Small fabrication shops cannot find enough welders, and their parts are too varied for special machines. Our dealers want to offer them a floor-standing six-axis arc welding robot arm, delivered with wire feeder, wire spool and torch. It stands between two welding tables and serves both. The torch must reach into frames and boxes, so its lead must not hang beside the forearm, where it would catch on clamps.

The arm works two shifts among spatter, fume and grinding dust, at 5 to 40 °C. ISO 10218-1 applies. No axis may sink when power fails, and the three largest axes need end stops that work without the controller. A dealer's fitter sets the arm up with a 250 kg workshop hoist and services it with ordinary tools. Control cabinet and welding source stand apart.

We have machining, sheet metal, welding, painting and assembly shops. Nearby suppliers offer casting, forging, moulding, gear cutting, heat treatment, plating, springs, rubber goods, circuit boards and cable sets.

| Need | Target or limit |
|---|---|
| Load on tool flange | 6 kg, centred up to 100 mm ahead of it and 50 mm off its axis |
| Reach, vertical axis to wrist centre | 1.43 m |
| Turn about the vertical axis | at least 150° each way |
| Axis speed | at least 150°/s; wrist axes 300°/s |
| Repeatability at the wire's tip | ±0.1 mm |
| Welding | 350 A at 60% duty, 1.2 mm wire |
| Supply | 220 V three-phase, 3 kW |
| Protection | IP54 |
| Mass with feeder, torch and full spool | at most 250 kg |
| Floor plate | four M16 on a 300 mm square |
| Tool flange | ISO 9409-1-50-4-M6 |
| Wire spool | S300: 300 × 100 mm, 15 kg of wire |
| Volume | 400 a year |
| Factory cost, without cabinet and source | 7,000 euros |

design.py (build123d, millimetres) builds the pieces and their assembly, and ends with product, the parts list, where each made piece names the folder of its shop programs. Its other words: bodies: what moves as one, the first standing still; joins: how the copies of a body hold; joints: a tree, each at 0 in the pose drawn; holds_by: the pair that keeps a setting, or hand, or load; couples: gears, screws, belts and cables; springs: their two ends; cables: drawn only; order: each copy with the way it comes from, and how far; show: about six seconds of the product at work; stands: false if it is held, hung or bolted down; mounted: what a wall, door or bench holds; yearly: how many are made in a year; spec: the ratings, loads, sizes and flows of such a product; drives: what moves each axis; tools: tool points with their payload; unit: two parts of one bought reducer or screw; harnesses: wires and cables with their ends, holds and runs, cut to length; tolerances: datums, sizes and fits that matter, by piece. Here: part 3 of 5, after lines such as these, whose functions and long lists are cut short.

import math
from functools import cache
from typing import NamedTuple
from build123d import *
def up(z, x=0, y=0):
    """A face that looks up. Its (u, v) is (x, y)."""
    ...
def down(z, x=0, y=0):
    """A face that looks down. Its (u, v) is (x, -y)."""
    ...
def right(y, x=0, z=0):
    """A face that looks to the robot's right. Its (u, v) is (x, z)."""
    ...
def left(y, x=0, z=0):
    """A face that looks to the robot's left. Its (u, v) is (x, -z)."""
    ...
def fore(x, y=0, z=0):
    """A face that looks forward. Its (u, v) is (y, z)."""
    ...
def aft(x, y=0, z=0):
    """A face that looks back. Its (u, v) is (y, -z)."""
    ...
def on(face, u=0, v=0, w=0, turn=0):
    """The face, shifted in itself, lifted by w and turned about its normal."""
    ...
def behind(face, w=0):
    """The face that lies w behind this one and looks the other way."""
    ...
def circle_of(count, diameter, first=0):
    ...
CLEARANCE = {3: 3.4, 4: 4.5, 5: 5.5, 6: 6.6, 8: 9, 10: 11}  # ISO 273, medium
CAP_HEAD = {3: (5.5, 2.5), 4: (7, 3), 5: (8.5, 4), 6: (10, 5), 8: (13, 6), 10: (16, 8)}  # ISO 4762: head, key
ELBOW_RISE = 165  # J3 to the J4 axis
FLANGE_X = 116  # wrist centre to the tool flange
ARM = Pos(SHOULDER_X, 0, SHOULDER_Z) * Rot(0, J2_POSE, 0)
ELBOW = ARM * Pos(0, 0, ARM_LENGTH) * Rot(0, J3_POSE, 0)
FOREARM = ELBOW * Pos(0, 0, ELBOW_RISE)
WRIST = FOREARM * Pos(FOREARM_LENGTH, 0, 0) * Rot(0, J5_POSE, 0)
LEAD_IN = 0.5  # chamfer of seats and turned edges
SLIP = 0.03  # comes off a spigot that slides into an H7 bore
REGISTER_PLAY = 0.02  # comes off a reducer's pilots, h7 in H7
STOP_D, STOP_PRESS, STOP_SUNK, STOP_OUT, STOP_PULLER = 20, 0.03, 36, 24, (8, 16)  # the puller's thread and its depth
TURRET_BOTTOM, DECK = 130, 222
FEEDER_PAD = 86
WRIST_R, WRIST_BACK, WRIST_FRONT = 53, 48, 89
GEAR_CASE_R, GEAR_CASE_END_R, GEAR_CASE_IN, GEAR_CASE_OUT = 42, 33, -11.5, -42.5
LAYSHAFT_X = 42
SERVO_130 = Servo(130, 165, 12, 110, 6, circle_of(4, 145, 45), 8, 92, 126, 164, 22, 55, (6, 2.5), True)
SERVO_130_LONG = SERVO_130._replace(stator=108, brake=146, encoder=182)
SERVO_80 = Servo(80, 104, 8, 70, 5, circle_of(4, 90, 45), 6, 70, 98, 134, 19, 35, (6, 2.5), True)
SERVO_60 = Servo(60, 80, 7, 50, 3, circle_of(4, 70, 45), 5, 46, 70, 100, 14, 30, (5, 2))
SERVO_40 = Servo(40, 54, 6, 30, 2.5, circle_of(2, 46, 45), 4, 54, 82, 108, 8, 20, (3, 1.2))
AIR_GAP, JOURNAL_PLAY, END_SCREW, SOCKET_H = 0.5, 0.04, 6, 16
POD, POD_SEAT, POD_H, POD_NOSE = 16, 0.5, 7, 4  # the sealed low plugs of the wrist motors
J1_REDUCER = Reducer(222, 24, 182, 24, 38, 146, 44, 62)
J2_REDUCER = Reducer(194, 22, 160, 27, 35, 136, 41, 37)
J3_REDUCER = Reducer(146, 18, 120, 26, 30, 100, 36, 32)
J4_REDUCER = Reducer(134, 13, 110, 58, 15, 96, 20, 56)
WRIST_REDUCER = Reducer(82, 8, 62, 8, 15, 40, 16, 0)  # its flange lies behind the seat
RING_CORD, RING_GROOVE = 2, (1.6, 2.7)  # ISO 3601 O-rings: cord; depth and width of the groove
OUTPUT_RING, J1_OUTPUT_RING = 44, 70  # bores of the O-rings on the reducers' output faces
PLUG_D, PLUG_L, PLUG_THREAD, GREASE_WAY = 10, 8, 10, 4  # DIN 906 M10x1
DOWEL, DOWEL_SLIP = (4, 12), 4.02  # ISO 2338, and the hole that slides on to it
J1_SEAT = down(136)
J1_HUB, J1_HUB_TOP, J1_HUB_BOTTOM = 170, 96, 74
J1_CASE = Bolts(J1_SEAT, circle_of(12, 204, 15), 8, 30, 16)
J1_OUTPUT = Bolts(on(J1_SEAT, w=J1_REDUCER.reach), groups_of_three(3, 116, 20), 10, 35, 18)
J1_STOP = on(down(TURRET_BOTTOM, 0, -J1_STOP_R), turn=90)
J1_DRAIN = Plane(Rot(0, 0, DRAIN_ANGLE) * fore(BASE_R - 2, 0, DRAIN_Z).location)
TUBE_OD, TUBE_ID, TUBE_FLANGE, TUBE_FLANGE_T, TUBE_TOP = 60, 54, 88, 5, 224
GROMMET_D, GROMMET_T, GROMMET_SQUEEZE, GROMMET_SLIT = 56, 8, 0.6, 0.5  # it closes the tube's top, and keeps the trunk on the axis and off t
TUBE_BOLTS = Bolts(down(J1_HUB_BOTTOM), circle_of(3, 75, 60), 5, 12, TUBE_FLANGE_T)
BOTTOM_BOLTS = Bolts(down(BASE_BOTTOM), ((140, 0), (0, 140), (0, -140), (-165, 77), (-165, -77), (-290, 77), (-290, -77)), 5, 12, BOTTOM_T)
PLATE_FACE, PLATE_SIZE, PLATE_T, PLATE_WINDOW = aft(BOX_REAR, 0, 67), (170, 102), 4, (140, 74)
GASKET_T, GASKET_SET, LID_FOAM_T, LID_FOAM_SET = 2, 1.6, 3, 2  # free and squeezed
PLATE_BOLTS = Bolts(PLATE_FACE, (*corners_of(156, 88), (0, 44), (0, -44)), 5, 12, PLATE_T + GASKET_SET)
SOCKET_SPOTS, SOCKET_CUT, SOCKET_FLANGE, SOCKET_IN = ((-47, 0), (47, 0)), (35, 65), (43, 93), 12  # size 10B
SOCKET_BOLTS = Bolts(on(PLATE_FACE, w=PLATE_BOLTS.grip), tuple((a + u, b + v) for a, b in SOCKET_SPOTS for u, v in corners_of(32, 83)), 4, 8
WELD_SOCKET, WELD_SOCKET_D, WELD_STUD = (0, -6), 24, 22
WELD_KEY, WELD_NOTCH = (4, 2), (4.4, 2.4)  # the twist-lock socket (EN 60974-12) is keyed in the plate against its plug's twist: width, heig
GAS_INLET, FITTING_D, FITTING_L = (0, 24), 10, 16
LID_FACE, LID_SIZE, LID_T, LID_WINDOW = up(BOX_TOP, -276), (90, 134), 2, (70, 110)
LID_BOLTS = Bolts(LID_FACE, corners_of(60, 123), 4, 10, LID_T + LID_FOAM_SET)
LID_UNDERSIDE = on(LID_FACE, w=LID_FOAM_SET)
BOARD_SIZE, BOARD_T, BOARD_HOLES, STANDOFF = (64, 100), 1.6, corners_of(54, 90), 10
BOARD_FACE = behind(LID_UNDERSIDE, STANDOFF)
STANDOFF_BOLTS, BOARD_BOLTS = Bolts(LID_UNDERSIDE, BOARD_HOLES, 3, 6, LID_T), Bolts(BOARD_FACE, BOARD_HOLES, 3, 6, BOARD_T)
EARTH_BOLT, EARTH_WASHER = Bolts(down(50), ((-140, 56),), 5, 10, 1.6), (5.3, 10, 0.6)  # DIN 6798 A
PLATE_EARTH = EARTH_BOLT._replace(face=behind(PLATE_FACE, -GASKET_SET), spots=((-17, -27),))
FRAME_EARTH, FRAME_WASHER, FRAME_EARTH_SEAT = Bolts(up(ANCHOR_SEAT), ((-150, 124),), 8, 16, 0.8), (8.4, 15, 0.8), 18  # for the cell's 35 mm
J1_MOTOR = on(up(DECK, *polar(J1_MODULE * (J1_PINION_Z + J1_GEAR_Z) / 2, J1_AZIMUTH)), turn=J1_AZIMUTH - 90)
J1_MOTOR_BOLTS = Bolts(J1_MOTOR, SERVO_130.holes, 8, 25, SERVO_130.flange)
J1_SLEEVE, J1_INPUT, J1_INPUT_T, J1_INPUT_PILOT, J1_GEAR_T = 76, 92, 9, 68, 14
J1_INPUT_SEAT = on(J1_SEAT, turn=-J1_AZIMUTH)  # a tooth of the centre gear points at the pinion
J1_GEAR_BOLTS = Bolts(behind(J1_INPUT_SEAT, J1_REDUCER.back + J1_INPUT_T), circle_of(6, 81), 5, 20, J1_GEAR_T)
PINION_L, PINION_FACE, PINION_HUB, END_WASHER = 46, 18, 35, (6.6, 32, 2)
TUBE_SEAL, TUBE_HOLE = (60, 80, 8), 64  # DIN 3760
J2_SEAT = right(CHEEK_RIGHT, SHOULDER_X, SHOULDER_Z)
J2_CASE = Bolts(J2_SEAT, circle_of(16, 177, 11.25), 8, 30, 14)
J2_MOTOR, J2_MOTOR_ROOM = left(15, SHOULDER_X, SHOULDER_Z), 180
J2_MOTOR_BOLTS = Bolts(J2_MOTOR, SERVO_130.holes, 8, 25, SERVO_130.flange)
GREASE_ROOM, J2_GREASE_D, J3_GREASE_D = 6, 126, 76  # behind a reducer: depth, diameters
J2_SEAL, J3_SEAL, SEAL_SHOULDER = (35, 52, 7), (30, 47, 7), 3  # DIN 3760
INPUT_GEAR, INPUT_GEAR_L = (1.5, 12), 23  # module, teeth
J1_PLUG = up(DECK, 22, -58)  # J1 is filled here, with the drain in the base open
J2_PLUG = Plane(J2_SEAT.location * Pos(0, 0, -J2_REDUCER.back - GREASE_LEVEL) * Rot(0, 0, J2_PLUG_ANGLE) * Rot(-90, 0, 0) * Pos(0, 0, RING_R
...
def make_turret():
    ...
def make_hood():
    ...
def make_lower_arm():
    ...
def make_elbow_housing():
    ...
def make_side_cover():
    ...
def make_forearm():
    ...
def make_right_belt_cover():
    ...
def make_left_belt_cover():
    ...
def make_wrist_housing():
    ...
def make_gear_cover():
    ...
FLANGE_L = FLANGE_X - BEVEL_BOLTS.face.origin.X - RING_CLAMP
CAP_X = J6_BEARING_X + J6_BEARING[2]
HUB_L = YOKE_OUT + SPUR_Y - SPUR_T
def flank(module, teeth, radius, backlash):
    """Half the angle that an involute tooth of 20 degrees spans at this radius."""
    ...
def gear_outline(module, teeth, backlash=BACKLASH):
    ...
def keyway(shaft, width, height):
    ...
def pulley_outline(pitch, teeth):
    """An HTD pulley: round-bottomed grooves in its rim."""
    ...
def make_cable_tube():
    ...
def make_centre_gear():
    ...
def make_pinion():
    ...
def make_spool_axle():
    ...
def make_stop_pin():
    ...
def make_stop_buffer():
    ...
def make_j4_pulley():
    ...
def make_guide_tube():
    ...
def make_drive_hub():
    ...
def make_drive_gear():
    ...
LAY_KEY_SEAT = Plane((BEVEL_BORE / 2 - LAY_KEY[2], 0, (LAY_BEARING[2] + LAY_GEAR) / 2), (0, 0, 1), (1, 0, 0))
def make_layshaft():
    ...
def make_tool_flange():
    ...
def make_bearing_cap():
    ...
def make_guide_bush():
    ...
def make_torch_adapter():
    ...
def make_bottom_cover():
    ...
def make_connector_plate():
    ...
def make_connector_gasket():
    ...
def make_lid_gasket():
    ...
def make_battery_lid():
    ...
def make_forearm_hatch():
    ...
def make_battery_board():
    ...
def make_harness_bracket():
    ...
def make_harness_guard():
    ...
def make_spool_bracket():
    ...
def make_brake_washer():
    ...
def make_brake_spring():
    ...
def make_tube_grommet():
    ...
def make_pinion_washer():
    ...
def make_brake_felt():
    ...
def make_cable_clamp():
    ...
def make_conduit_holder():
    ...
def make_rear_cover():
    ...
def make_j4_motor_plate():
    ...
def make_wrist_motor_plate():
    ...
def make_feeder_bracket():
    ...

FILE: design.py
def make_feeder_insulator():
    with BuildPart() as plate:
        extrude(box_of(INSULATOR, 8), INSULATOR_T)
        clear(FEEDER_BOLTS, face=up(0))
    return plate.part


# ---------------------------------------------------------------- bought: screws, seals, bearings, clips
def lathed(*corners):
    """A half section (radius, z), ready to revolve about z."""
    return Plane.XZ * outline(corners)


def hexagon(across_flats):
    return outline(circle_of(6, across_flats / math.cos(math.radians(30))))


@cache
def make_cap_screw(d, length):
    head, key = CAP_HEAD[d]
    with BuildPart() as screw:
        revolve(lathed((0, -length), (d / 2 - 0.4, -length), (d / 2, 0.4 - length), (d / 2, 0), (head / 2, 0), (head / 2, 0.9 * d), (head / 2 - 0.1 * d, d),
            (0, d)), Axis.Z)
        extrude(up(d) * hexagon(key), -0.55 * d, mode=Mode.SUBTRACT)
    return screw.part


def screws(bolts, link=Location()):
    return [seat * make_cap_screw(bolts.d, bolts.length) for seat in bolts.seats(link)]


@cache
def make_ring(inside, outside, width):
    with BuildPart() as ring:
        extrude(disc(outside), width)
        Hole(inside / 2)
    return ring.part


@cache
def make_o_ring(inside):
    with BuildPart() as ring:
        Torus((inside + RING_CORD) / 2, RING_CORD / 2)
    return ring.part


@cache
def make_lip_seal(shaft, outside, width):
    r, h = shaft / 2, (outside - shaft) / 2
    section = [(0.93, 0), (1, 0.1), (1, 0.9), (0.93, 1), (0.74, 1), (0.74, 0.28), (0.28, 0.28), (0.28, 0.95), (0.2, 0.95), (0, 0.72), (0.15, 0.28), (0.15, 0)]
    with BuildPart() as seal:
        revolve(lathed(*[(r + a * h, b * width) for a, b in section]), Axis.Z)
    return seal.part


@cache
def make_race(inside, outside, width, outer):
    """One ring of a rolling bearing; the rolling elements are a ridge on the inner ring."""
    middle, ridge = inside / 2 + (outside - inside) * 0.24, min(width / 4, (outside - inside) / 8)
    edge, gap = (outside / 2, JOURNAL_PLAY) if outer else (inside / 2, 0)
    with BuildPart() as race:
        revolve(lathed((edge, 0), (edge, width), (middle + gap, width), (middle + gap, width / 2 + ridge), (middle + gap + ridge, width / 2),
            (middle + gap, width / 2 - ridge), (middle + gap, 0)), Axis.Z)
    return race.part


@cache
def make_grease_plug():
    with BuildPart() as plug:
        extrude(disc(PLUG_D), -PLUG_L)
        extrude(hexagon(5), -4, mode=Mode.SUBTRACT)
    return plug.part


@cache
def make_standoff():
    with BuildPart() as post:
        extrude(hexagon(5.5), STANDOFF)
        Hole(1.5)
    return post.part


@cache
def make_lock_washer(inside, outside, thickness):
    with BuildPart() as washer:
        extrude(disc(outside), thickness)
        Hole(inside / 2)
        with PolarLocations(outside / 2, 12):
            Box(2.4, 0.5, 2, mode=Mode.SUBTRACT)
    return washer.part


@cache
def make_dowel(d, length):
    with BuildPart() as pin:
        extrude(disc(d), length)
        chamfer(pin.edges().filter_by(GeomType.CIRCLE), d / 10)
    return pin.part


def make_key():
    with BuildPart() as key:
        with BuildSketch():
            SlotOverall(LAY_KEY[1], LAY_KEY[0])
        extrude(amount=LAY_KEY[0])
    return key.part


def clip_middle(cable):
    """Where a P-clip holds its cable, from its screw."""
    return -cable / 2 - CLIP_EAR, 0, cable / 2 + CLIP_T


@cache
def make_p_clip(cable):
    u, _, w = clip_middle(cable)
    with BuildPart() as clip:
        with BuildSketch(Plane.XZ):
            with Locations((u, 0)):
                Rectangle(CLIP_W / 2 - u, 2 * CLIP_T, align=Align.MIN)
            with Locations((u, w)):
                Circle(w)
                Circle(cable / 2, mode=Mode.SUBTRACT)
        extrude(amount=CLIP_W / 2, both=True)
        Hole(CLEARANCE[5] / 2)
    return clip.part


@cache
def make_gland(cable, thread):
    with BuildPart() as gland:
        revolve(lathed((0, -GLAND_THREAD), (thread / 2, -GLAND_THREAD), (thread / 2, 0), (thread / 2 + 1, 0), (thread / 2 + 1, GLAND_H, 3), (0, GLAND_H)), Axis.Z)
        extrude(hexagon(thread + 4), 5)
        Hole(cable / 2)
    return gland.part


@cache
def make_blanking_plug():
    r = KEY_HOLE_D / 2 + 0.15
    with BuildPart() as plug:
        revolve(lathed((0, -7), (r - 1, -7), (r, -5), (r, 0), (r + 2, 0), (r + 2, 2, 1), (0, 2)), Axis.Z)
    return plug.part


@cache
def make_edge_strip():
    """A U-section, bent into the saddle's notch."""
    (_, near, _), (depth, middle, _), (_, far, _) = SADDLE_NOTCH
    notch = outline([(-depth, 2 * near - middle), SADDLE_NOTCH[1], (-depth, 2 * far - middle)])
    lips, bed, plate = offset(notch, STRIP_LIP), offset(notch, -STRIP_WALL), offset(notch, 2 * STRIP_LIP) - notch
    with BuildPart() as strip:
        extrude(lips - bed, SPOOL_PLATE_T / 2 + STRIP_WALL, both=True)
        extrude(plate, SPOOL_PLATE_T / 2, both=True, mode=Mode.SUBTRACT)
        split(bisect_by=fore(STRIP_END), keep=Keep.TOP)
    return strip.part


def make_fitting():
    with BuildPart() as fitting:
        extrude(hexagon(14), 7)
        add([rod(up(0), 12, 7, FITTING_L), rod(up(0), FITTING_D, -FITTING_L, 0)])
        Hole(2)
    return fitting.part


@cache
def make_panel_socket():
    with BuildPart() as socket:
        extrude(box_of(SOCKET_FLANGE, 4), SOCKET_BOLTS.grip)
        extrude(box_of((SOCKET_CUT[0] + 6, SOCKET_CUT[1] + 7), 5), 28)
        extrude(up(28) * box_of(SOCKET_CUT, 3), -14, mode=Mode.SUBTRACT)
        extrude(box_of((SOCKET_CUT[0] - 1, SOCKET_CUT[1] - 6), 3), -SOCKET_IN)
        clear(SOCKET_BOLTS._replace(spots=[(u - SOCKET_SPOTS[0][0], v) for u, v in SOCKET_BOLTS.spots[:4]]), face=up(0))
        with Locations((0, 0, 14)), GridLocations(4.5, 7, 6, 7):
            Hole(1.2, 6)
    return socket.part


def make_welding_socket():
    r = WELD_SOCKET_D / 2
    with BuildPart() as socket:
        revolve(lathed((0, 2), (6.5, 2), (6.5, 24), (15, 24, 2), (16, 4), (19, 4), (19, 0), (r, 0), (r, -12), (8, -12), (8, -WELD_STUD), (0, -WELD_STUD)), Axis.Z)
        extrude(keyway(WELD_SOCKET_D, *WELD_KEY), 1 - PLATE_T)
    return socket.part


def make_socket_nut():
    with BuildPart() as nut:
        extrude(hexagon(30), 6)
        Hole(WELD_SOCKET_D / 2)
    return nut.part


# ---------------------------------------------------------------- bought: motors and reducers
# Their windings, inner gear teeth and rolling elements are not drawn
def pilot_groove(pilot, z):
    """Feature: the O-ring groove round a pilot."""
    add(rod(up(z), pilot + 1, -RING_GROOVE[1] / 2, RING_GROOVE[1] / 2) - rod(up(z), pilot - 2 * RING_GROOVE[0], -3, 3), mode=Mode.SUBTRACT)


def pilot_ring(pilot):
    """The O-ring as sold; it is stretched on to its groove."""
    return make_o_ring(pilot - 2 * RING_CORD)


def servo_section(m):
    """The frame's square, with its corners hollowed for the flange screws."""
    a, b = m.frame / 2, m.holes[0][0] - CAP_HEAD[m.screw][0] / 2 - 0.6
    quarter = [Vector(a, b - 1), Vector(b, b), Vector(b - 1, a)]
    return outline([(*tuple(p.rotate(Axis.Z, 90 * k))[:2], m.screw / 2 if n == 1 else 1) for k in range(4) for n, p in enumerate(quarter)])


def servo_socket(m, encoder):
    """Where the power or the encoder socket stands on a motor."""
    return Plane((m.frame * (0.36 if encoder and m.frame > 100 else 0.5), 0, -(m.brake + (m.encoder if encoder else m.stator)) / 2), (0, 0, 1), (1, 0, 0))


def socket_body(m, encoder):
    face = servo_socket(m, encoder)
    if m.frame < 60:
        return [prism(box_of((POD, POD), 2), on(face, w=-5), 5 + POD_SEAT)]
    if m.frame < 80:
        return [prism(box_of((14, 14), 2), on(face, w=-5), 8)]
    return [prism(box_of((25, 25), 3), on(face, w=-6), 9), rod(face, 14 if encoder else 17, 0, SOCKET_H) - rod(face, 10 if encoder else 14, SOCKET_H - 1, SOCKET_H)]


def rotor_section(m, play=0):
    """Shaft, magnet drum, brake disc and encoder stub, from the flange's face back."""
    r, gap, drum = m.shaft / 2 + 1 + play, AIR_GAP * bool(play), 0.27 * m.frame
    front, rear, lining = -m.flange - 4 + gap, 8 - m.stator - gap, -(m.stator + m.brake) / 2
    return [(r, m.pilot_h), (r, front), (drum + gap, front), (drum + gap, rear), (r, rear), (r, lining + 2 + gap), (drum + gap, lining + 2 + gap),
        (drum + gap, lining - 2 - gap),
            (3 + play, lining - 2 - gap), (3 + play, -m.brake - 12 - gap), (0, -m.brake - 12 - gap)]


@cache
def make_servo_stator(m):
    with BuildPart() as stator:
        extrude(box_of((m.frame, m.frame), 1) & disc(m.corner), -m.flange)
        extrude(up(-m.flange) * servo_section(m), m.flange - m.stator)
        extrude(disc(m.pilot - SLIP), m.pilot_h)
        revolve(lathed((0, m.pilot_h), *rotor_section(m, JOURNAL_PLAY)), Axis.Z, mode=Mode.SUBTRACT)
        bore(up(0), CLEARANCE[m.screw], m.flange, m.holes)
        if m.in_grease:
            pilot_groove(m.pilot, m.pilot_h / 2)
    return stator.part


@cache
def make_servo_brake(m):
    with BuildPart() as brake:
        extrude(up(-m.stator) * servo_section(m), m.stator - m.brake)
        add(socket_body(m, False))
        revolve(lathed((0, m.pilot_h), *rotor_section(m, JOURNAL_PLAY)), Axis.Z, mode=Mode.SUBTRACT)
    return brake.part


@cache
def make_servo_encoder(m):
    with BuildPart() as encoder:
        add(drafted(disc(2 * servo_socket(m, True).origin.X - 0.12 * m.frame * (m.frame < 100)), down(-m.brake), m.encoder - m.brake, m.frame / 16))
        add(socket_body(m, True))
        revolve(lathed((0, m.pilot_h), *rotor_section(m, JOURNAL_PLAY)), Axis.Z, mode=Mode.SUBTRACT)
    return encoder.part


@cache
def make_servo_rotor(m):
    collar = m.shaft_l - PINION_L if m.frame > 100 else m.pilot_h + 0.5
    with BuildPart() as rotor:
        revolve(lathed((0, m.shaft_l), (m.shaft / 2, m.shaft_l), (m.shaft / 2, collar), (m.shaft / 2 + 1, collar), *rotor_section(m)[1:]), Axis.Z)
        extrude(up(collar + 3) * keyway(m.shaft, *m.key), m.shaft_l - collar - 3 - m.key[0] / 2)
        if m.in_grease:
            bore(up(m.shaft_l), END_SCREW, 18)
    return rotor.part


@cache
def make_motor_plug():
    with BuildPart() as plug:
        extrude(box_of((POD, POD), 2), POD_H)
        add(rod(fore(POD / 2, 0, POD_H / 2), POD_H - 0.5, 0, POD_NOSE))
    return plug.part


def make_pigtail(behind_flange, start, end, plug):
    """A lead of the J4 motor, with its coupler; it hangs along x."""
    face = fore(0, 0, -behind_flange)
    with BuildPart() as lead:
        add(rod(face, 5, SERVO_60.frame / 2 + 3 * (behind_flange > SERVO_60.brake), start))
        add(drafted(box_of((plug, plug), 4), on(face, w=start), end - start, 2))
    return lead.part


def output_section(r, play=0):
    """A reducer's output with the ridge of its main bearing."""
    a, middle = (r.output - REGISTER_PLAY) / 2 + play, (r.front - r.back) / 2
    return [(a, r.reach), (a, middle + 4), (a + 4, middle), (a, middle - 4), (a, 6 - r.back - play)]


def input_bearing(sleeve, play=0):
    return rod(up(-10), sleeve + 8 + 2 * play, -3 - play, 3 + play)


def make_reducer_case(r, bolts, opening):
    pilot = (r.pilot - REGISTER_PLAY) / 2
    with BuildPart() as case:
        revolve(lathed((0, -r.back), (pilot, -r.back, 1), (pilot, 0), (r.flange / 2, 0), (r.flange / 2, r.flange_t, 0.8), (r.pilot / 2, r.flange_t),
            (r.pilot / 2, r.front, 1), (0, r.front)), Axis.Z)
        revolve(lathed((0, r.reach), *output_section(r, JOURNAL_PLAY), (0, 6 - r.back - JOURNAL_PLAY)), Axis.Z, mode=Mode.SUBTRACT)
        Hole(opening / 2)
        clear(bolts, r.flange_t, up(0))
        if r is not J4_REDUCER:
            pilot_groove(r.pilot, -5)
    return case.part


def make_reducer_output(r, bolts, sleeve=0, ring=0):
    with BuildPart() as output:
        revolve(lathed((r.hollow / 2, r.reach), *output_section(r), (r.hollow / 2, 6 - r.back)), Axis.Z)
        bore(up(r.reach), bolts.d, bolts.thread, bolts.spots)
        if sleeve:
            bore(down(6 - r.back), sleeve + 2 * JOURNAL_PLAY, r.back - 6 + AIR_GAP)
            add(input_bearing(sleeve, JOURNAL_PLAY), mode=Mode.SUBTRACT)
        if ring:
            add(rod(up(r.reach), ring + 2 * RING_GROOVE[1], -RING_GROOVE[0], 0) - rod(up(r.reach), ring, -3, 0), mode=Mode.SUBTRACT)
    return output.part


def make_hollow_input(r, sleeve, flange, thickness, bolts, pilot=0):
    """The hollow input shaft of a reducer, on its own bearings."""
    end = down(-r.back - thickness)
    with BuildPart() as shaft:
        extrude(disc(sleeve), -r.back - 1)
        add(input_bearing(sleeve))
        extrude(end * disc(flange - SLIP), 1 - thickness)
        if pilot:
            extrude(end * disc(pilot - SLIP), 5)
        Hole(r.hollow / 2)
        bore(end, bolts.d, thickness - 1, bolts.spots)
    return shaft.part


def make_input_gear(m, seal):
    """The input gear of a cycloidal reducer, bored for its motor."""
    start = m.pilot_h + 1
    with BuildPart() as gear:
        extrude(up(start) * disc(seal[0]), m.shaft_l + 4 - start)
        chamfer(gear.edges().sort_by(Axis.Z)[-1], 2)  # it leads the hub into the lip seal
        extrude(up(m.shaft_l) * gear_outline(*INPUT_GEAR), INPUT_GEAR_L)
        bore(down(start), m.shaft + 3, 3)
        bore(down(start + 3), m.shaft, m.shaft_l - start - 3, lead_in=LEAD_IN)
        extrude(keyway(m.shaft, m.key[0], m.key[1] + 0.3), m.shaft_l, mode=Mode.SUBTRACT)
        Hole(CLEARANCE[END_SCREW] / 2)
    return gear.part


def wave_section(play=0):
    return [(4 + play, -WRIST_REDUCER.back), (4 + play, -5 - play), (17 + play, -5 - play), (17 + play, 1 + play), (0, 1 + play)]


def flat_output_section(play=0):
    a = WRIST_REDUCER.output / 2 + play
    return [(a, WRIST_REDUCER.reach), (a, 12), (a + 3, 9), (a, 6), (a, 1.5 - 12 * play), (0, 1.5 - 12 * play)]


@cache
def make_wrist_reducer_case():
    r = WRIST_REDUCER
    with BuildPart() as case:
        revolve(lathed((0, -r.back), (r.flange / 2, -r.back, 0.8), (r.flange / 2, 0), (r.pilot / 2 - SLIP / 2, 0), (r.pilot / 2 - SLIP / 2, r.front, 1),
            (0, r.front)), Axis.Z)
        revolve(lathed((0, r.reach), *flat_output_section(JOURNAL_PLAY)), Axis.Z, mode=Mode.SUBTRACT)
        revolve(lathed((0, -r.back), *wave_section(JOURNAL_PLAY)), Axis.Z, mode=Mode.SUBTRACT)
        clear(J5_CASE, r.flange_t, down(0))
    return case.part


@cache
def make_wrist_reducer_output():
    with BuildPart() as output:
        revolve(lathed((0, WRIST_REDUCER.reach), *flat_output_section()), Axis.Z)
        add(rod(up(WRIST_REDUCER.reach), OUTPUT_SPIGOT - SLIP, 0, OUTPUT_SPIGOT_L))
        bore(up(WRIST_REDUCER.reach), J5_OUTPUT.d, J5_OUTPUT.thread, J5_OUTPUT.spots)
        dowel_holes(up(WRIST_REDUCER.reach), J5_DOWELS, DOWEL[1] / 2 + 1)
    return output.part


@cache
def make_wrist_reducer_input():
    end = -PULLEY_LIFT - PULLEY_W
    with BuildPart() as shaft:
        revolve(lathed((0, end), (4, end), *wave_section()[1:]), Axis.Z)
        extrude(up(end + 1) * keyway(SERVO_40.shaft, *SERVO_40.key), PULLEY_W - 2)
    return shaft.part


# ---------------------------------------------------------------- bought: belts, pulleys, bevel gears
@cache
def make_pulley(pitch, teeth, m):
    with BuildPart() as pulley:
        extrude(pulley_outline(pitch, teeth), PULLEY_W / 2 - PULLEY_RIM, both=True)
        add([rod(up(z), round(teeth * pitch / math.pi) + 3, 0, PULLEY_RIM) for z in (-PULLEY_W / 2, PULLEY_W / 2 - PULLEY_RIM)])
        Hole(m.shaft / 2)
        extrude(keyway(m.shaft, m.key[0], m.key[1] + 0.2).rotate(Axis.Z, 90), PULLEY_W, both=True, mode=Mode.SUBTRACT)
        bore(aft(0), 4, teeth * pitch)
    return pulley.part


@cache
def make_set_screw():
    with BuildPart() as screw:
        extrude(disc(4), -5)
        extrude(hexagon(2), -2, mode=Mode.SUBTRACT)
    return screw.part


def make_belt(pitch, teeth, first, second, span):
    """A toothed belt round pulleys of so many teeth, the first at the origin and the second along x."""
    land, back, depth, radius = HTD[pitch]
    r0, r1 = (n * pitch / (2 * math.pi) for n in (first, second))
    path, inside = link_outline(r0, r1, span).outer_wire(), []
    for k in range(teeth):
        p, t = path.position_at(k / teeth), path.tangent_at(k / teeth)
        n = Vector(-t.Y, t.X) * math.copysign(1, Vector(-t.Y, t.X).dot(Vector(span / 2, 0) - p))
        inside += [p + t * (a * radius) + n * (land + b * depth) for a, b in ((-0.95, 0), (-0.5, 1), (0.5, 1), (0.95, 0))]
    with BuildPart() as belt:
        extrude(up(-BELT_W / 2) * Face(link_outline(r0 + back, r1 + back, span).outer_wire(), [Wire.make_polygon(inside)]), BELT_W, dir=(0, 0, 1))
    return belt.part


def bevel_blank(teeth, mate, hub, back, phase=0):
    """A straight bevel gear for shafts at a right angle: the cones' apex is the origin, the back lies at z = back."""
    m, cone, slant = BEVEL_MODULE, math.atan2(teeth, mate), BEVEL_MODULE * math.hypot(teeth, mate) / 2
    virtual, toe = teeth / math.cos(cone), 1 - BEVEL_FACE / slant
    heel = lambda h, k=1: (k * (m * teeth / 2 + h * math.cos(cone)), k * (m * mate / 2 - h * math.sin(cone)))
    side = [(h, 180 / teeth - flank(m, virtual, m * virtual / 2 + h, FINE_BACKLASH) / math.cos(cone)) for h in (-1.25 * m, -0.6 * m, 0, 0.55 * m, 1.1 * m)]
    walls = [(h, -a) for h, a in side[::-1]] + side
    gap = Solid.make_loft([Wire.make_polygon([(heel(h, k)[0], heel(h, k)[0] * math.tan(math.radians(a)), heel(h, k)[1]) for h, a in walls])
        for k in (toe - 0.1, 1.05)], ruled=True)
    rim = [(0, heel(-1.4 * m, toe)[1]), heel(-1.4 * m, toe), heel(m, toe), heel(m), heel(-1.4 * m), (hub / 2, heel(-1.4 * m)[1] + 0.5), (hub / 2, back), (0, back)]
    return Solid.revolve(lathed(*rim), 360, Axis.Z).cut(*[gap.rotate(Axis.Z, (k + 0.5 + phase) * 360 / teeth) for k in range(teeth)])


def make_bevel_pinion():
    with BuildPart() as pinion:
        add(bevel_blank(BEVEL_PINION_Z, BEVEL_GEAR_Z, 30, -SPUR_Y))
        Hole(BEVEL_BORE / 2, -2 * SPUR_Y)
        extrude(keyway(BEVEL_BORE, LAY_KEY[0], 1.4), -SPUR_Y, mode=Mode.SUBTRACT)
    return pinion.part


def make_bevel_gear():
    with BuildPart() as gear:
        add(bevel_blank(BEVEL_GEAR_Z, BEVEL_PINION_Z, BEVEL_HUB, J6_BEARING_X - BEVEL_SHIM[2] - LAYSHAFT_X, 0.5))
        bore(up(J6_BEARING_X - LAYSHAFT_X), J6_BEARING[0] + SLIP, J6_BEARING_X - BEVEL_BOLTS.face.origin.X)
        bore(up(J6_BEARING_X), FLANGE_BORE, J6_BEARING_X)
        bore(up(BEVEL_BOLTS.face.origin.X - LAYSHAFT_X), BEVEL_BOLTS.d, BEVEL_BOLTS.thread, BEVEL_BOLTS.spots)
    return gear.part


# ---------------------------------------------------------------- bought: welding equipment
def make_spool():
    r, hub, rim = SPOOL_D / 2, SPOOL_HUB / 2, 5
    with BuildPart() as spool:
        revolve(lathed((SPOOL_BORE / 2, 0), (r, 0, 2), (r, rim), (hub, rim), (hub, SPOOL_W - rim), (r, SPOOL_W - rim), (r, SPOOL_W, 2),
            (SPOOL_BORE / 2, SPOOL_W)), Axis.Z)
        bore(up(SPOOL_W), 44, SPOOL_W, circle_of(6, 124))
        bore(up(SPOOL_W), DRIVE_HOLE, SPOOL_W, DRIVE_PIN)
    return spool.part


def make_spool_hub():
    (flange, t), (d, _, start, stop), (nose, length), (recess, floor), r = HUB_FLANGE, HUB_THREAD, HUB_NOSE, HUB_RECESS, (AXLE_D + HUB_PLAY) / 2
    with BuildPart() as hub:
        revolve(lathed((r, 0), (flange / 2, 0), (flange / 2, t), (HUB_D / 2, t), (HUB_D / 2, start - 6), (d / 2, start), (d / 2, stop), (nose / 2, length),
            (recess / 2, length), (recess / 2, floor), (r, floor)), Axis.Z)
        add(drafted(disc(DRIVE_HOLE - 1, *DRIVE_PIN[0]), up(t), 14, 3))
    return hub.part


def make_hand_nut():
    with BuildPart() as nut:
        add(drafted(disc(HAND_NUT[0]), up(0), HAND_NUT[1], 2))
        bore(up(HAND_NUT[1]), 18, HAND_NUT[1] - 3, circle_of(8, HAND_NUT[0] + 6))
        Hole(HUB_THREAD[0] / 2)
    return nut.part


def make_thumb_screw():
    with BuildPart() as screw:
        extrude(disc(THUMB_HEAD[0]), THUMB_HEAD[1])
        chamfer(screw.edges().filter_by(GeomType.CIRCLE), LEAD_IN)
        extrude(disc(BRAKE_SCREW.d), -BRAKE_SCREW.length)
    return screw.part


def make_feeder_housing():
    """The feeder's cast drive plate with its foot, wire guides, four rolls and two pressure arms; the wire runs along x."""
    foot = on(FEEDER_SEAT, w=INSULATOR_T - ELBOW_RISE)
    roll = Solid.revolve(lathed((0, -9), (5, -9), (5, -7), (15, -7), (15, 7, 1), (9, 7), (9, 12, 2), (0, 12)), 360, Axis.Z)
    with BuildPart() as housing:
        add(across(outline(FEEDER_CASE), -15, 30, 3, 8))
        extrude(right(8) * panel(FEEDER_ROLLS[0] - 24, FEEDER_ROLLS[1] + 24, -32, 34, 14), 25, mode=Mode.SUBTRACT)
        extrude(foot * box_of(FEEDER_FOOT, 6), FEEDER_FOOT_T)
        extrude(foot * box_of((44, 30), 4), 24)
        add([rod(fore(0), 22, FEEDER_INLET + 26, FEEDER_CASE[0][0] + 4), rod(fore(0), 9, FEEDER_ROLLS[0] + 14, FEEDER_ROLLS[1] - 14),
            rod(right(9, sum(FEEDER_ROLLS) / 2), 8, 0, 9)])
        add([right(0, x, z).location * roll for x in FEEDER_ROLLS for z in (-15.5, 15.5)])
        for side in (-1, 1):
            arm = right(-11, sum(FEEDER_ROLLS) / 2)
            extrude(arm * outline([(side * u, v, r) for u, v, r in PRESSURE_ARM]), 7)
            add([at(arm, side * u, v, 5) * make_cap_screw(5, 4) for u, v in PRESSURE_ARM_SCREWS])
        extrude(right(-11) * panel(*GEAR_GUARD), 6)
        extrude(fore(FEEDER_INLET) * hexagon(22), 27)
        add([rod(up(0, x), 6, 34, KNOB_STUD[1]) for x in FEEDER_KNOBS])
        bore(aft(FEEDER_INLET), 3, FEEDER_CASE[5][0] - FEEDER_INLET)
        bore(fore(FEEDER_CASE[5][0]), 10, 12)
        clear(FEEDER_MOTOR_BOLTS)
        tap(FEEDER_BOLTS, FEEDER_FOOT_T, behind(foot))
    return housing.part


@cache
def make_insulating_sleeve():
    with BuildPart() as sleeve:
        extrude(disc(SLEEVE_COLLAR[0]), -SLEEVE_COLLAR[1])
        extrude(disc(SLEEVE_D), 0.5 - SLEEVE_COLLAR[1] - FEEDER_PLATE_T)
        Hole(3.1)
    return sleeve.part


def make_pressure_knob(x):
    with BuildPart() as knob:
        revolve(lathed((0, 30), (6, 30), (6, 64), (9, 66), (9, 84, 2), (0, 84)), Axis.Z)
        bore(up(84), 3, 20, circle_of(8, 19))
        bore(down(0), 6, KNOB_STUD[1] + 3)
        add(across(outline(FEEDER_CASE), -15, 30, 3, 8).moved(Pos(-x, 0, 0)), mode=Mode.SUBTRACT)
    return knob.part


def make_feeder_motor():
    with BuildPart() as motor:
        add(drafted(disc(FEEDER_MOTOR[2]), up(0), FEEDER_MOTOR[3] - 30, 8))
        bore(down(0), FEEDER_MOTOR_BOLTS.d, FEEDER_MOTOR_BOLTS.thread, FEEDER_MOTOR_BOLTS.spots)
    return motor.part


def make_power_block():
    with BuildPart() as block:
        with Locations((POWER_BLOCK, 0, 0)):
            Box(POWER_BLOCK_W, POWER_BLOCK_W, POWER_BLOCK_W)
        add([rod(fore(0), 14, FEEDER_CASE[5][0], FEEDER_OUTLET), rod(fore(FEEDER_CASE[5][0]), 10, -10, 0), rod(left(0, POWER_BLOCK), 8, 0, GAS_VALVE[1] - 3)])
        extrude(fore(FEEDER_OUTLET - 44) * hexagon(19), 14)
        bore(right(-POWER_BLOCK_W / 2, POWER_BLOCK), 8, 12)
        bore(fore(FEEDER_OUTLET), 3, FEEDER_OUTLET - FEEDER_CASE[5][0])
    return block.part


def make_contact_ring():
    with BuildPart() as ring:
        add(drafted(disc(CONTACT_RING[0]), fore(FEEDER_OUTLET - CONTACT_RING[1]), CONTACT_RING[1], 2))
        add(rod(SENSOR_SOCKET, 8, -8, 0))
        bore(fore(FEEDER_OUTLET), 14, CONTACT_RING[1])
    return ring.part


def make_gas_valve():
    with BuildPart() as valve:
        extrude(up(-20) * box_of((30, 26), 4), 58)
        add([rod(up(0), 12, -27, 44), rod(fore(0, 0, 14), 11, 0, 25)])
        bore(VALVE_PORT, 8, 12)
    return valve.part


def make_collision_sensor():
    with BuildPart() as sensor:
        revolve(lathed(*SENSOR), Axis.Z)
        add(rod(up(SENSOR[-1][1]), 22, 0, NUT_L - 5))
        bore(up(SENSOR[-1][1]), NECK_D + 0.05, 10, above=NUT_L)
        Hole(3)
        clear(SENSOR_BOLTS, 50, up(0))
    return sensor.part


def make_torch_swivel():
    with BuildPart() as swivel:
        extrude(disc(BUSH_ID - 0.1), SWIVEL_X - SENSOR_BOLTS.face.origin.X)
        chamfer(swivel.edges().filter_by(GeomType.CIRCLE), 1)
        extrude(up(BUSH_END - SENSOR_BOLTS.face.origin.X) * box_of((ADAPTER_BORE - 0.6, BUSH_SLOT[0] - 0.2), 1), 0.5 - BUSH_SLOT[1])
        Hole(3)
    return swivel.part

def make_neck_nut():
    with BuildPart() as nut:
        extrude(hexagon(NUT_AF), NUT_L)
        fillet(nut.edges().filter_by(Axis.Z), 4)
        bore(down(0), 22, NUT_L - 3)
        Hole(NECK_D / 2 + 0.2)
    return nut.part


def make_swan_neck():
    ring = disc(NECK_D) - disc(6)
    with BuildPart() as neck:
        extrude(up(-10) * ring, NECK_STRAIGHT + 10)
        extrude(up(NUT_L - 5) * (disc(20) - disc(6)), 2)
        revolve(up(NECK_STRAIGHT) * ring, Axis((NECK_BEND_R, 0, NECK_STRAIGHT), (0, 1, 0)), NECK_BEND)
        extrude(NECK_END * ring, -NECK_TAIL)
        extrude(NECK_END * (disc(12) - disc(6)), 10)
    return neck.part


def make_gas_nozzle():
    with BuildPart() as nozzle:
        revolve(lathed((6, 0), (NOZZLE_D / 2, 0), (NOZZLE_D / 2, NOZZLE_L - 6), (NOZZLE_D / 2 - 1, NOZZLE_L), (6, NOZZLE_L)), Axis.Z)
        with Locations((0, 0, NOZZLE_SEAM)):  # where the cup is rolled on to its insulating collar
            Torus(NOZZLE_D / 2, 0.6, mode=Mode.SUBTRACT)
    return nozzle.part


def make_contact_tip():
    with BuildPart() as tip:
        revolve(lathed((0.65, 3), (3, 3), (3, 10), (4, 10), (4, NOZZLE_L - 8), (2.5, NOZZLE_L - 1), (0.65, NOZZLE_L - 1)), Axis.Z)
        bore(down(3), 3.5, 13)
        bore(fore(4, 0, 14), 2, 8)
    return tip.part


def make_end_cap():
    r, w = END_CAP[0] / 2, END_CAP[1]
    with BuildPart() as cap:
        revolve(lathed((0, 0), (r, 0), (r, w), (r - 2, w), (r - 2, 2), (0, 2)), Axis.Z)
    return cap.part


def at(face, u=0, v=0, w=0, turn=0):
    return on(face, u, v, w, turn).location


def toward(first, second):
    return Plane(first.position, second.position - first.position, first.z_axis.direction).location


J1_DRIVE, J2_DRIVE = behind(J1_MOTOR).location, behind(on(J2_MOTOR, turn=180)).location
J3_DRIVE, J4_DRIVE = ELBOW * behind(on(J3_MOTOR, turn=180)).location, ELBOW * behind(J4_MOTOR).location
J5_DRIVE, J6_DRIVE = FOREARM * behind(J5_MOTOR).location, FOREARM * behind(J6_MOTOR).location
J4_SMALL_PULLEY = FOREARM * at(fore(J4_BELT_X, J4_MOTOR_Y), turn=180)
WRIST_PULLEYS = [FOREARM * at(bolts.face, w=PULLEY_LIFT + PULLEY_W / 2) for bolts in (J5_PLATE_BOLTS, J5_CASE, J6_PLATE_BOLTS, J6_CASE)]
LAYSHAFT_SEAT = WRIST * right(CHAMBER_FLOOR + LAY_BEARING[2], LAYSHAFT_X).location
STOP_SEATS = [J1_STOP.location, *[ARM * face.location for face in ARM_STOPS]]
J5_PLUGS, J6_PLUGS = ([drive * at(servo_socket(SERVO_40, encoder), w=POD_SEAT, turn=turn) for encoder in (False, True)] for drive, turn in ((J5_DRIVE, 90), (J6_DRIVE, -90)))
CLAMP_SEATS = [HOOD_CLAMP.face.location, *[ARM * at(bolts.face, w=ARM_WALL) for bolts in ARM_CLAMPS]]
GREASE_PLUGS = [J1_PLUG.location, J2_PLUG.location, *[ARM * right(floor, 0, bolts.face.origin.Z).location for bolts, _, floor in ARM_ENDS], ELBOW * J3_PLUG.location,
                J1_DRAIN.location, *[WRIST * face.location for face in WRIST_PLUGS]]

if __name__ == "__main__":
    clamp, holder, plate = make_cable_clamp(), make_conduit_holder(), make_wrist_motor_plate()
    assembly = Compound(children=[
        Location() * make_base(),  # Base-1
        BOTTOM_BOLTS.face.location * make_bottom_cover(),  # Bottom cover-1
        *screws(BOTTOM_BOLTS),  # Bottom cover screw
        PLATE_FACE.location * make_connector_gasket(),  # Connector gasket-1
        at(PLATE_FACE, w=GASKET_SET) * make_connector_plate(),  # Connector plate-1
        *screws(PLATE_BOLTS),  # Connector plate screw
        *[at(SOCKET_BOLTS.face, *spot) * make_panel_socket() for spot in SOCKET_SPOTS],  # Panel socket
        *screws(SOCKET_BOLTS),  # Panel socket screw
        at(SOCKET_BOLTS.face, *WELD_SOCKET) * make_welding_socket(),  # Welding socket-1
        at(PLATE_FACE, *WELD_SOCKET, GASKET_SET - 6) * make_socket_nut(),  # Welding socket nut-1
        at(SOCKET_BOLTS.face, *GAS_INLET) * make_fitting(),  # Gas fitting-1
        LID_FACE.location * make_lid_gasket(),  # Battery lid gasket-1
        LID_UNDERSIDE.location * make_battery_lid(),  # Battery lid-1
        *screws(LID_BOLTS),  # Battery lid screw
        BOARD_FACE.location * make_battery_board(),  # Battery board-1
        *[at(LID_UNDERSIDE, u, v, -STANDOFF) * make_standoff() for u, v in BOARD_HOLES],  # Standoff
        *screws(STANDOFF_BOLTS),  # Standoff screw, thread lock
        *screws(BOARD_BOLTS),  # Board screw
        *[at(bolt.face, *bolt.spots[0]) * make_lock_washer(*EARTH_WASHER) for bolt in (EARTH_BOLT, PLATE_EARTH)],  # Earth lock washer
        *[screw for bolt in (EARTH_BOLT, PLATE_EARTH) for screw in screws(bolt)],  # Earth screw
        at(FRAME_EARTH.face, *FRAME_EARTH.spots[0]) * make_lock_washer(*FRAME_WASHER),  # Frame earth washer-1
        *screws(FRAME_EARTH),  # Frame earth screw
        *[clip.face.location * make_p_clip(TRUNK_D) for clip in (BASE_CLIP, TRUNK_CLIP)],  # Harness clip
        *[clip.face.location * make_p_clip(WELD_CABLE_D) for clip in WELD_CLIPS],  # Welding cable clip
        *[screw for clip in (BASE_CLIP, DECK_CLIP) for screw in screws(clip)],  # Clip screw
        *[screw for clip in (TRUNK_CLIP, BRANCH_CLIP, SIDE_CLIP) for screw in screws(clip)],  # Short clip screw
        BRANCH_CLIP.face.location * make_p_clip(BRANCH_D),  # Branch clip-1
        Pos(0, 0, J1_HUB_BOTTOM - TUBE_FLANGE_T) * make_cable_tube(),  # Cable tube-1
        at(TUBE_BOLTS.face, w=RING_CORD / 2 - RING_GROOVE[0]) * make_o_ring(TUBE_OD),  # Cable tube O-ring-1
        *screws(TUBE_BOLTS),  # Cable tube screw
        Pos(0, 0, TUBE_TOP - GROMMET_T) * make_tube_grommet(),  # Cable tube grommet-1
        J1_SEAT.location * make_reducer_case(J1_REDUCER, J1_CASE, J1_SLEEVE + 1),  # J1 reducer case-1
        J1_SEAT.location * make_reducer_output(J1_REDUCER, J1_OUTPUT, J1_SLEEVE, J1_OUTPUT_RING),  # J1 reducer output-1
        at(J1_OUTPUT.face, w=RING_CORD / 2 - RING_GROOVE[0]) * make_o_ring(J1_OUTPUT_RING),  # J1 output O-ring-1
        J1_INPUT_SEAT.location * make_hollow_input(J1_REDUCER, J1_SLEEVE, J1_INPUT, J1_INPUT_T, J1_GEAR_BOLTS, J1_INPUT_PILOT),  # J1 reducer input-1
        at(J1_SEAT, w=-5) * pilot_ring(J1_REDUCER.pilot),  # J1 case O-ring-1
        *screws(J1_CASE),  # J1 case screw
        *screws(J1_OUTPUT),  # J1 output screw
        J1_GEAR_BOLTS.face.location * make_centre_gear(),  # J1 centre gear-1
        *screws(J1_GEAR_BOLTS),  # Centre gear screw, thread lock
        Location() * make_turret(),  # Turret-1
        down(DECK).location * make_lip_seal(*TUBE_SEAL),  # Cable tube seal-1
        J1_DRIVE * make_servo_stator(SERVO_130),  # J1 motor stator-1
        J1_DRIVE * make_servo_brake(SERVO_130),  # J1 motor brake-1
        J1_DRIVE * make_servo_encoder(SERVO_130),  # J1 motor encoder-1
        J1_DRIVE * make_servo_rotor(SERVO_130),  # J1 motor rotor-1
        J1_DRIVE * Pos(0, 0, SERVO_130.shaft_l - PINION_L) * make_pinion(),  # J1 pinion-1
        J1_DRIVE * Pos(0, 0, SERVO_130.shaft_l) * make_pinion_washer(),  # Pinion washer-1
        J1_DRIVE * Pos(0, 0, SERVO_130.shaft_l + END_WASHER[2]) * make_cap_screw(END_SCREW, 16),  # Pinion screw, thread lock-1
        *screws(J1_MOTOR_BOLTS),  # J1 motor screw
        *[drive * Pos(0, 0, SERVO_130.pilot_h / 2) * pilot_ring(SERVO_130.pilot) for drive in (J1_DRIVE, J2_DRIVE)],  # Motor O-ring
        *[seat * make_stop_buffer() for seat in STOP_SEATS],  # Stop buffer
        *[seat * Pos(0, 0, -STOP_SUNK) * make_stop_pin() for seat in STOP_SEATS],  # Stop pin
        *[seat * make_grease_plug() for seat in GREASE_PLUGS],  # Grease plug
        Location() * make_harness_bracket(),  # Harness bracket-1
        *screws(BRACKET_BOLTS),  # Harness bracket screw, thread lock
        Location() * make_harness_guard(),  # Harness guard-1
        *[screw for bolts in GUARD_BOLTS for screw in screws(bolts)],  # Guard screw, thread lock
        Location() * make_hood(),  # Turret hood-1
        *screws(HOOD_BOLTS),  # Hood screw
        HOOD_PORT.location * make_gland(CONDUIT_D, CONDUIT_GLAND),  # Conduit gland-1
        *[seat * clamp for seat in CLAMP_SEATS],  # Cable clamp
        *[seat * right(LINER_L / 2, CLAMP_OFFSET, LINER_D / 2 - 0.2).location * make_ring(WELD_CABLE_D, LINER_D, LINER_L) for seat in CLAMP_SEATS],  # Clamp liner
        *screws(HOOD_CLAMP),  # Hood clamp screw
        Location() * make_spool_bracket(),  # Spool bracket-1
        *screws(SPOOL_BOLTS),  # Spool bracket screw, thread lock
        SPOOL_FACE.location * make_spool_axle(),  # Spool axle-1
        *screws(AXLE_BOLTS),  # Spool axle screw
        at(SPOOL_FACE, w=AXLE_COLLAR_T) * make_brake_felt(),  # Spool brake felt-1
        HUB_SEAT.location * make_spool_hub(),  # Spool hub-1
        at(HUB_SEAT, w=HUB_RECESS[1]) * make_brake_washer(),  # Spool brake washer-1
        SPRING_SEAT.location * make_brake_spring(),  # Spool brake spring-1
        at(SPRING_SEAT, w=BRAKE_SPRING["fitted_length"]) * make_thumb_screw(),  # Spool brake screw-1
        SPOOL_SEAT.location * make_spool(),  # Wire spool-1
        at(SPOOL_SEAT, w=5) * make_ring(SPOOL_HUB, SPOOL_WIRE, SPOOL_W - 10),  # Wire pack-1
        at(SPOOL_SEAT, w=SPOOL_W) * make_hand_nut(),  # Spool hand nut-1
        CONDUIT_START.location * make_fitting(),  # Conduit fitting-1
        SADDLE.location * make_edge_strip(),  # Saddle edge strip-1
        J2_SEAT.location * make_reducer_case(J2_REDUCER, J2_CASE, J2_GREASE_D),  # J2 reducer case-1
        ARM * at(J2_OUTPUT.face, w=-J2_REDUCER.reach) * make_reducer_output(J2_REDUCER, J2_OUTPUT, ring=OUTPUT_RING),  # J2 reducer output-1
        J2_DRIVE * make_input_gear(SERVO_130, J2_SEAL),  # J2 input gear-1
        J2_DRIVE * Pos(0, 0, SERVO_130.shaft_l + INPUT_GEAR_L) * make_cap_screw(END_SCREW, 35),  # Input gear screw, thread lock
        at(J2_SEAT, w=-5) * pilot_ring(J2_REDUCER.pilot),  # J2 case O-ring-1
        ARM * at(J2_OUTPUT.face, w=RING_CORD / 2 - RING_GROOVE[0]) * make_o_ring(OUTPUT_RING),  # Output O-ring
        J2_DRIVE * Pos(0, 0, SERVO_130.pilot_h + 0.5) * make_lip_seal(*J2_SEAL),  # J2 lip seal-1
        *screws(J2_CASE),  # J2 case screw
        *screws(J2_OUTPUT, ARM),  # J2 output screw
        J2_DRIVE * make_servo_stator(SERVO_130_LONG),  # J2 motor stator-1
        J2_DRIVE * make_servo_brake(SERVO_130_LONG),  # J2 motor brake-1
        J2_DRIVE * make_servo_encoder(SERVO_130_LONG),  # J2 motor encoder-1
        J2_DRIVE * make_servo_rotor(SERVO_130_LONG),  # J2 motor rotor-1
        *screws(J2_MOTOR_BOLTS),  # J2 motor screw
        ELBOW * J3_SEAT.location * make_reducer_case(J3_REDUCER, J3_CASE, J3_GREASE_D),  # J3 reducer case-1
        ARM * at(J3_OUTPUT.face, w=-J3_REDUCER.reach) * make_reducer_output(J3_REDUCER, J3_OUTPUT, ring=OUTPUT_RING),  # J3 reducer output-1
        J3_DRIVE * make_input_gear(SERVO_80, J3_SEAL),  # J3 input gear-1
        J3_DRIVE * Pos(0, 0, SERVO_80.shaft_l + INPUT_GEAR_L) * make_cap_screw(END_SCREW, 35),  # Input gear screw, thread lock
        ELBOW * at(J3_SEAT, w=-5) * pilot_ring(J3_REDUCER.pilot),  # J3 case O-ring-1
        ARM * at(J3_OUTPUT.face, w=RING_CORD / 2 - RING_GROOVE[0]) * make_o_ring(OUTPUT_RING),  # Output O-ring
        J3_DRIVE * Pos(0, 0, SERVO_80.pilot_h + 0.5) * make_lip_seal(*J3_SEAL),  # J3 lip seal-1
        *screws(J3_CASE, ELBOW),  # J3 case screw
        *screws(J3_OUTPUT, ARM),  # J3 output screw
        J3_DRIVE * make_servo_stator(SERVO_80),  # J3 motor stator-1
        J3_DRIVE * make_servo_brake(SERVO_80),  # J3 motor brake-1
        J3_DRIVE * make_servo_encoder(SERVO_80),  # J3 motor encoder-1
        J3_DRIVE * make_servo_rotor(SERVO_80),  # J3 motor rotor-1
        *screws(J3_MOTOR_BOLTS, ELBOW),  # J3 motor screw
        J3_DRIVE * Pos(0, 0, SERVO_80.pilot_h / 2) * pilot_ring(SERVO_80.pilot),  # J3 motor O-ring-1
        ARM * make_lower_arm(),  # Lower arm-1
        *[ARM * behind(bolts.face).location * holder for bolts in ARM_CLAMPS],  # Conduit holder
        *[screw for bolts in ARM_CLAMPS for screw in screws(bolts, ARM)],  # Arm clamp screw
        ELBOW * make_elbow_housing(),  # Elbow housing-1
        ELBOW * make_side_cover(),  # Elbow side cover-1
        *screws(SIDE_COVER_BOLTS, ELBOW),  # Side cover screw
        ELBOW * ELBOW_PORT.location * make_gland(CONDUIT_D, CONDUIT_GLAND),  # Conduit gland-2
        ELBOW * ELBOW_EXIT.location * make_gland(BRANCH_D, BRANCH_GLAND),  # Elbow gland-1
        ELBOW * REAR_BOLTS.face.location * make_rear_cover(),  # Elbow rear cover-1
        *screws(REAR_BOLTS, ELBOW),  # Rear cover screw
        ELBOW * behind(GUIDE_BOLTS.face, -GUIDE_FLANGE_T).location * make_guide_tube(),  # J4 guide tube-1
        *screws(GUIDE_BOLTS, ELBOW),  # Guide tube screw
        ELBOW * J4_SEAT.location * make_reducer_case(J4_REDUCER, J4_CASE, J4_SLEEVE + 1),  # J4 reducer case-1
        ELBOW * J4_SEAT.location * make_reducer_output(J4_REDUCER, J4_OUTPUT, J4_SLEEVE),  # J4 reducer output-1
        ELBOW * J4_SEAT.location * make_hollow_input(J4_REDUCER, J4_SLEEVE, J4_INPUT, J4_INPUT_T, J4_PULLEY_BOLTS),  # J4 reducer input-1
        *screws(J4_CASE, ELBOW),  # J4 case screw
        *screws(J4_OUTPUT, FOREARM),  # J4 output screw
        FOREARM * fore(J4_PULLEY_END).location * make_j4_pulley(),  # J4 pulley-1
        *screws(J4_PULLEY_BOLTS, ELBOW),  # J4 pulley screw, thread lock
        ELBOW * J4_PLATE_BOLTS.face.location * make_j4_motor_plate(),  # J4 motor plate-1
        *screws(J4_PLATE_BOLTS, ELBOW),  # J4 plate screw
        J4_DRIVE * make_servo_stator(SERVO_60),  # J4 motor stator-1
        J4_DRIVE * make_servo_brake(SERVO_60),  # J4 motor brake-1
        J4_DRIVE * make_servo_encoder(SERVO_60),  # J4 motor encoder-1
        J4_DRIVE * make_servo_rotor(SERVO_60),  # J4 motor rotor-1
        *screws(J4_MOTOR_BOLTS, ELBOW),  # J4 motor screw
        J4_DRIVE * make_pigtail(*PIGTAILS[0]),  # J4 motor power lead-1
        J4_DRIVE * make_pigtail(*PIGTAILS[1]),  # J4 motor encoder lead-1
        J4_SMALL_PULLEY * make_pulley(J4_PITCH, J4_SMALL, SERVO_60),  # J4 motor pulley-1
        J4_SMALL_PULLEY * fore(SERVO_60.shaft / 2 + 5).location * make_set_screw(),  # J4 set screw, thread lock-1
        FOREARM * fore(J4_BELT_X).location * make_belt(J4_PITCH, J4_BELT_TEETH, J4_LARGE, J4_SMALL, J4_MOTOR_Y),  # J4 belt-1
        FOREARM * make_forearm(),  # Forearm-1
        *[FOREARM * at(KEY_HOLE_FACE, u, v) * make_blanking_plug() for u, v in KEY_HOLES],  # Blanking plug
        *[FOREARM * bolts.face.location * plate for bolts in (J5_PLATE_BOLTS, J6_PLATE_BOLTS)],  # Wrist motor plate
        J5_DRIVE * make_servo_stator(SERVO_40),  # J5 motor stator-1
        J5_DRIVE * make_servo_brake(SERVO_40),  # J5 motor brake-1
        J5_DRIVE * make_servo_encoder(SERVO_40),  # J5 motor encoder-1
        J5_DRIVE * Rot(0, 0, 180) * make_servo_rotor(SERVO_40),  # J5 motor rotor-1
        *[seat * make_motor_plug() for seat in J5_PLUGS],  # J5 motor plug
        *screws(J5_MOTOR_BOLTS, FOREARM),  # J5 motor screw
        *screws(J5_PLATE_BOLTS, FOREARM),  # J5 plate screw
        FOREARM * behind(J5_CASE.face).location * make_wrist_reducer_case(),  # J5 reducer case-1
        FOREARM * behind(on(J5_CASE.face, turn=90)).location * make_wrist_reducer_input(),  # J5 reducer input-1
        WRIST * at(J5_OUTPUT.face, w=-WRIST_REDUCER.reach) * make_wrist_reducer_output(),  # J5 reducer output-1
        *screws(J5_CASE, FOREARM),  # J5 case screw
        *screws(J5_OUTPUT, WRIST),  # J5 output screw
        *[WRIST * at(J5_OUTPUT.face, u, v, -DOWEL[1] / 2) * make_dowel(*DOWEL) for u, v in J5_DOWELS],  # J5 output dowel
        toward(*WRIST_PULLEYS[0:2]) * make_belt(WRIST_PITCH, J5_BELT_TEETH, WRIST_PULLEY, WRIST_PULLEY, J5_SPAN),  # J5 belt-1
        J6_DRIVE * make_servo_stator(SERVO_40),  # J6 motor stator-1
        J6_DRIVE * make_servo_brake(SERVO_40),  # J6 motor brake-1
        J6_DRIVE * make_servo_encoder(SERVO_40),  # J6 motor encoder-1
        J6_DRIVE * make_servo_rotor(SERVO_40),  # J6 motor rotor-1
        *[seat * make_motor_plug() for seat in J6_PLUGS],  # J6 motor plug
        *screws(J6_MOTOR_BOLTS, FOREARM),  # J6 motor screw
        *screws(J6_PLATE_BOLTS, FOREARM),  # J6 plate screw
        FOREARM * behind(J6_CASE.face).location * make_wrist_reducer_case(),  # J6 reducer case-1
        FOREARM * behind(on(J6_CASE.face, turn=90)).location * make_wrist_reducer_input(),  # J6 reducer input-1
        WRIST * at(J6_OUTPUT.face, w=-WRIST_REDUCER.reach) * make_wrist_reducer_output(),  # J6 reducer output-1
        *screws(J6_CASE, FOREARM),  # J6 case screw
        *screws(J6_OUTPUT, WRIST),  # J6 output screw, thread lock
        toward(*WRIST_PULLEYS[2:4]) * make_belt(WRIST_PITCH, J6_BELT_TEETH, WRIST_PULLEY, WRIST_PULLEY, J6_SPAN),  # J6 belt-1
        *[seat * make_pulley(WRIST_PITCH, WRIST_PULLEY, SERVO_40) for seat in WRIST_PULLEYS],  # Wrist pulley
        *[seat * fore(SERVO_40.shaft / 2 + 5).location * make_set_screw() for seat in WRIST_PULLEYS],  # Wrist set screw, thread lock
        FOREARM * HATCH_FACE.location * make_forearm_hatch(),  # Forearm hatch-1
        *screws(HATCH_BOLTS, FOREARM),  # Hatch screw, thread lock
        FOREARM * make_right_belt_cover(),  # Right belt cover-1
        *screws(RIGHT_COVER_BOLTS, FOREARM),  # Right cover screw
        FOREARM * make_left_belt_cover(),  # Left belt cover-1
        *screws(LEFT_COVER_BOLTS, FOREARM),  # Left cover screw
        WRIST * make_wrist_housing(),  # Wrist housing-1
        WRIST * GEAR_COVER_BOLTS.face.location * make_gear_cover(),  # Wrist gear cover-1
        *screws(GEAR_COVER_BOLTS, WRIST),  # Gear cover screw
        *[WRIST * at(GEAR_COVER_BOLTS.face, u, v, -DOWEL[1] / 2) * make_dowel(*DOWEL) for u, v in COVER_DOWELS],  # Gear cover dowel
        WRIST * at(GEAR_COVER_BOLTS.face, LAYSHAFT_X, w=LAY_BEARING[2]) * make_ring(*LAY_SHIM),  # Layshaft shim-1
        WRIST * right(GEAR_CASE_IN).location * make_end_cap(),  # End cap seal-1
        WRIST * GEAR_COVER_BOLTS.face.location * make_race(*HUB_BEARING, True),  # Hub bearing outer ring-1
        *[WRIST * right(y, LAYSHAFT_X).location * make_race(*LAY_BEARING, True) for y in (CHAMBER_FLOOR + LAY_BEARING[2], GEAR_CASE_OUT)],  # Layshaft bearing outer ring
        WRIST * fore(J6_BEARING_X).location * make_race(*J6_BEARING, True),  # J6 bearing outer ring-1
        WRIST * GEAR_COVER_BOLTS.face.location * make_race(*HUB_BEARING, False),  # Hub bearing inner ring-1
        *[WRIST * right(y, LAYSHAFT_X).location * make_race(*LAY_BEARING, False) for y in (CHAMBER_FLOOR + LAY_BEARING[2], GEAR_CASE_OUT)],  # Layshaft bearing inner ring
        WRIST * fore(J6_BEARING_X).location * make_race(*J6_BEARING, False),  # J6 bearing inner ring-1
        WRIST * J6_OUTPUT.face.location * make_drive_hub(),  # J6 drive hub-1
        WRIST * at(J6_OUTPUT.face, w=HUB_L) * make_drive_gear(),  # J6 drive gear-1
        LAYSHAFT_SEAT * make_layshaft(),  # J6 layshaft-1
        LAYSHAFT_SEAT * LAY_KEY_SEAT.location * make_key(),  # Layshaft key-1
        WRIST * right(0, LAYSHAFT_X).location * make_bevel_pinion(),  # Bevel pinion-1
        WRIST * fore(LAYSHAFT_X).location * make_bevel_gear(),  # Bevel gear-1
        WRIST * aft(J6_BEARING_X).location * make_ring(*BEVEL_SHIM),  # Bevel gear shim-1
        *screws(BEVEL_BOLTS, WRIST),  # Bevel gear screw, thread lock

        WRIST * fore(WRIST_BACK).location * make_guide_bush(),  # Wrist guide bush-1
        WRIST * fore(CAP_X).location * make_bearing_cap(),  # J6 bearing cap-1
        *screws(CAP_BOLTS, WRIST),  # Bearing cap screw
        WRIST * aft(CAP_END).location * make_lip_seal(*J6_SEAL),  # J6 lip seal-1
        WRIST * fore(FLANGE_X - FLANGE_L).location * make_tool_flange(),  # Tool flange-1
        WRIST * aft(FLANGE_X - FLANGE_L + BUSH_SEAL[2]).location * make_lip_seal(*BUSH_SEAL),  # J6 inner seal-1
        WRIST * at(TOOL_BOLTS.face, *FLANGE_PIN[0], -PIN_L / 2) * make_dowel(PIN_D, PIN_L),  # Flange dowel-1
        WRIST * at(TOOL_BOLTS.face, w=-ADAPTER_SPIGOT) * make_torch_adapter(),  # Torch adapter-1
        *screws(TOOL_BOLTS, WRIST),  # Adapter screw, thread lock
        WRIST * SENSOR_BOLTS.face.location * make_collision_sensor(),  # Collision sensor-1
        WRIST * SENSOR_BOLTS.face.location * make_torch_swivel(),  # Torch swivel-1
        *screws(SENSOR_BOLTS, WRIST),  # Sensor screw
        NECK * make_swan_neck(),  # Swan neck-1
        NECK * make_neck_nut(),  # Neck nut-1
        NECK * NECK_END * make_contact_tip(),  # Contact tip-1
        NECK * NECK_END * make_gas_nozzle(),  # Gas nozzle-1
        ELBOW * Pos(0, 0, FEEDER_PAD) * make_feeder_bracket(),  # Feeder bracket-1
        *screws(FEEDER_PLATE_BOLTS, ELBOW),  # Feeder bracket screw
        ELBOW * FEEDER_SEAT.location * make_feeder_insulator(),  # Feeder insulator-1
        *screws(FEEDER_BOLTS, ELBOW),  # Feeder screw
        FOREARM * make_feeder_housing(),  # Feeder housing-1
        *[seat * make_insulating_sleeve() for seat in FEEDER_BOLTS.seats(ELBOW)],  # Insulating sleeve
        FOREARM * Pos(FEEDER_KNOBS[0], 0, 0) * make_pressure_knob(FEEDER_KNOBS[0]),  # Rear pressure knob-1
        FOREARM * Pos(FEEDER_KNOBS[1], 0, 0) * make_pressure_knob(FEEDER_KNOBS[1]),  # Front pressure knob-1
        FOREARM * left(30, *FEEDER_MOTOR[:2]).location * make_feeder_motor(),  # Feeder motor-1
        *screws(FEEDER_MOTOR_BOLTS, FOREARM),  # Feeder motor screw
        FOREARM * make_power_block(),  # Feeder power block-1
        *screws(LUG_BOLT, FOREARM),  # Lug screw
        FOREARM * at(LUG_BOLT.face, w=LUG_T) * make_ring(*LUG_WASHER),  # Lug washer-1
        ELBOW * FEEDER_CLIP.face.location * make_p_clip(WELD_CABLE_D),  # Welding cable clip-3
        *screws(FEEDER_CLIP, ELBOW),  # Feeder clip screw, thread lock
        FOREARM * make_contact_ring(),  # Feeder contact ring-1
        FOREARM * Pos(*GAS_VALVE) * make_gas_valve(),  # Feeder gas valve-1
    ])
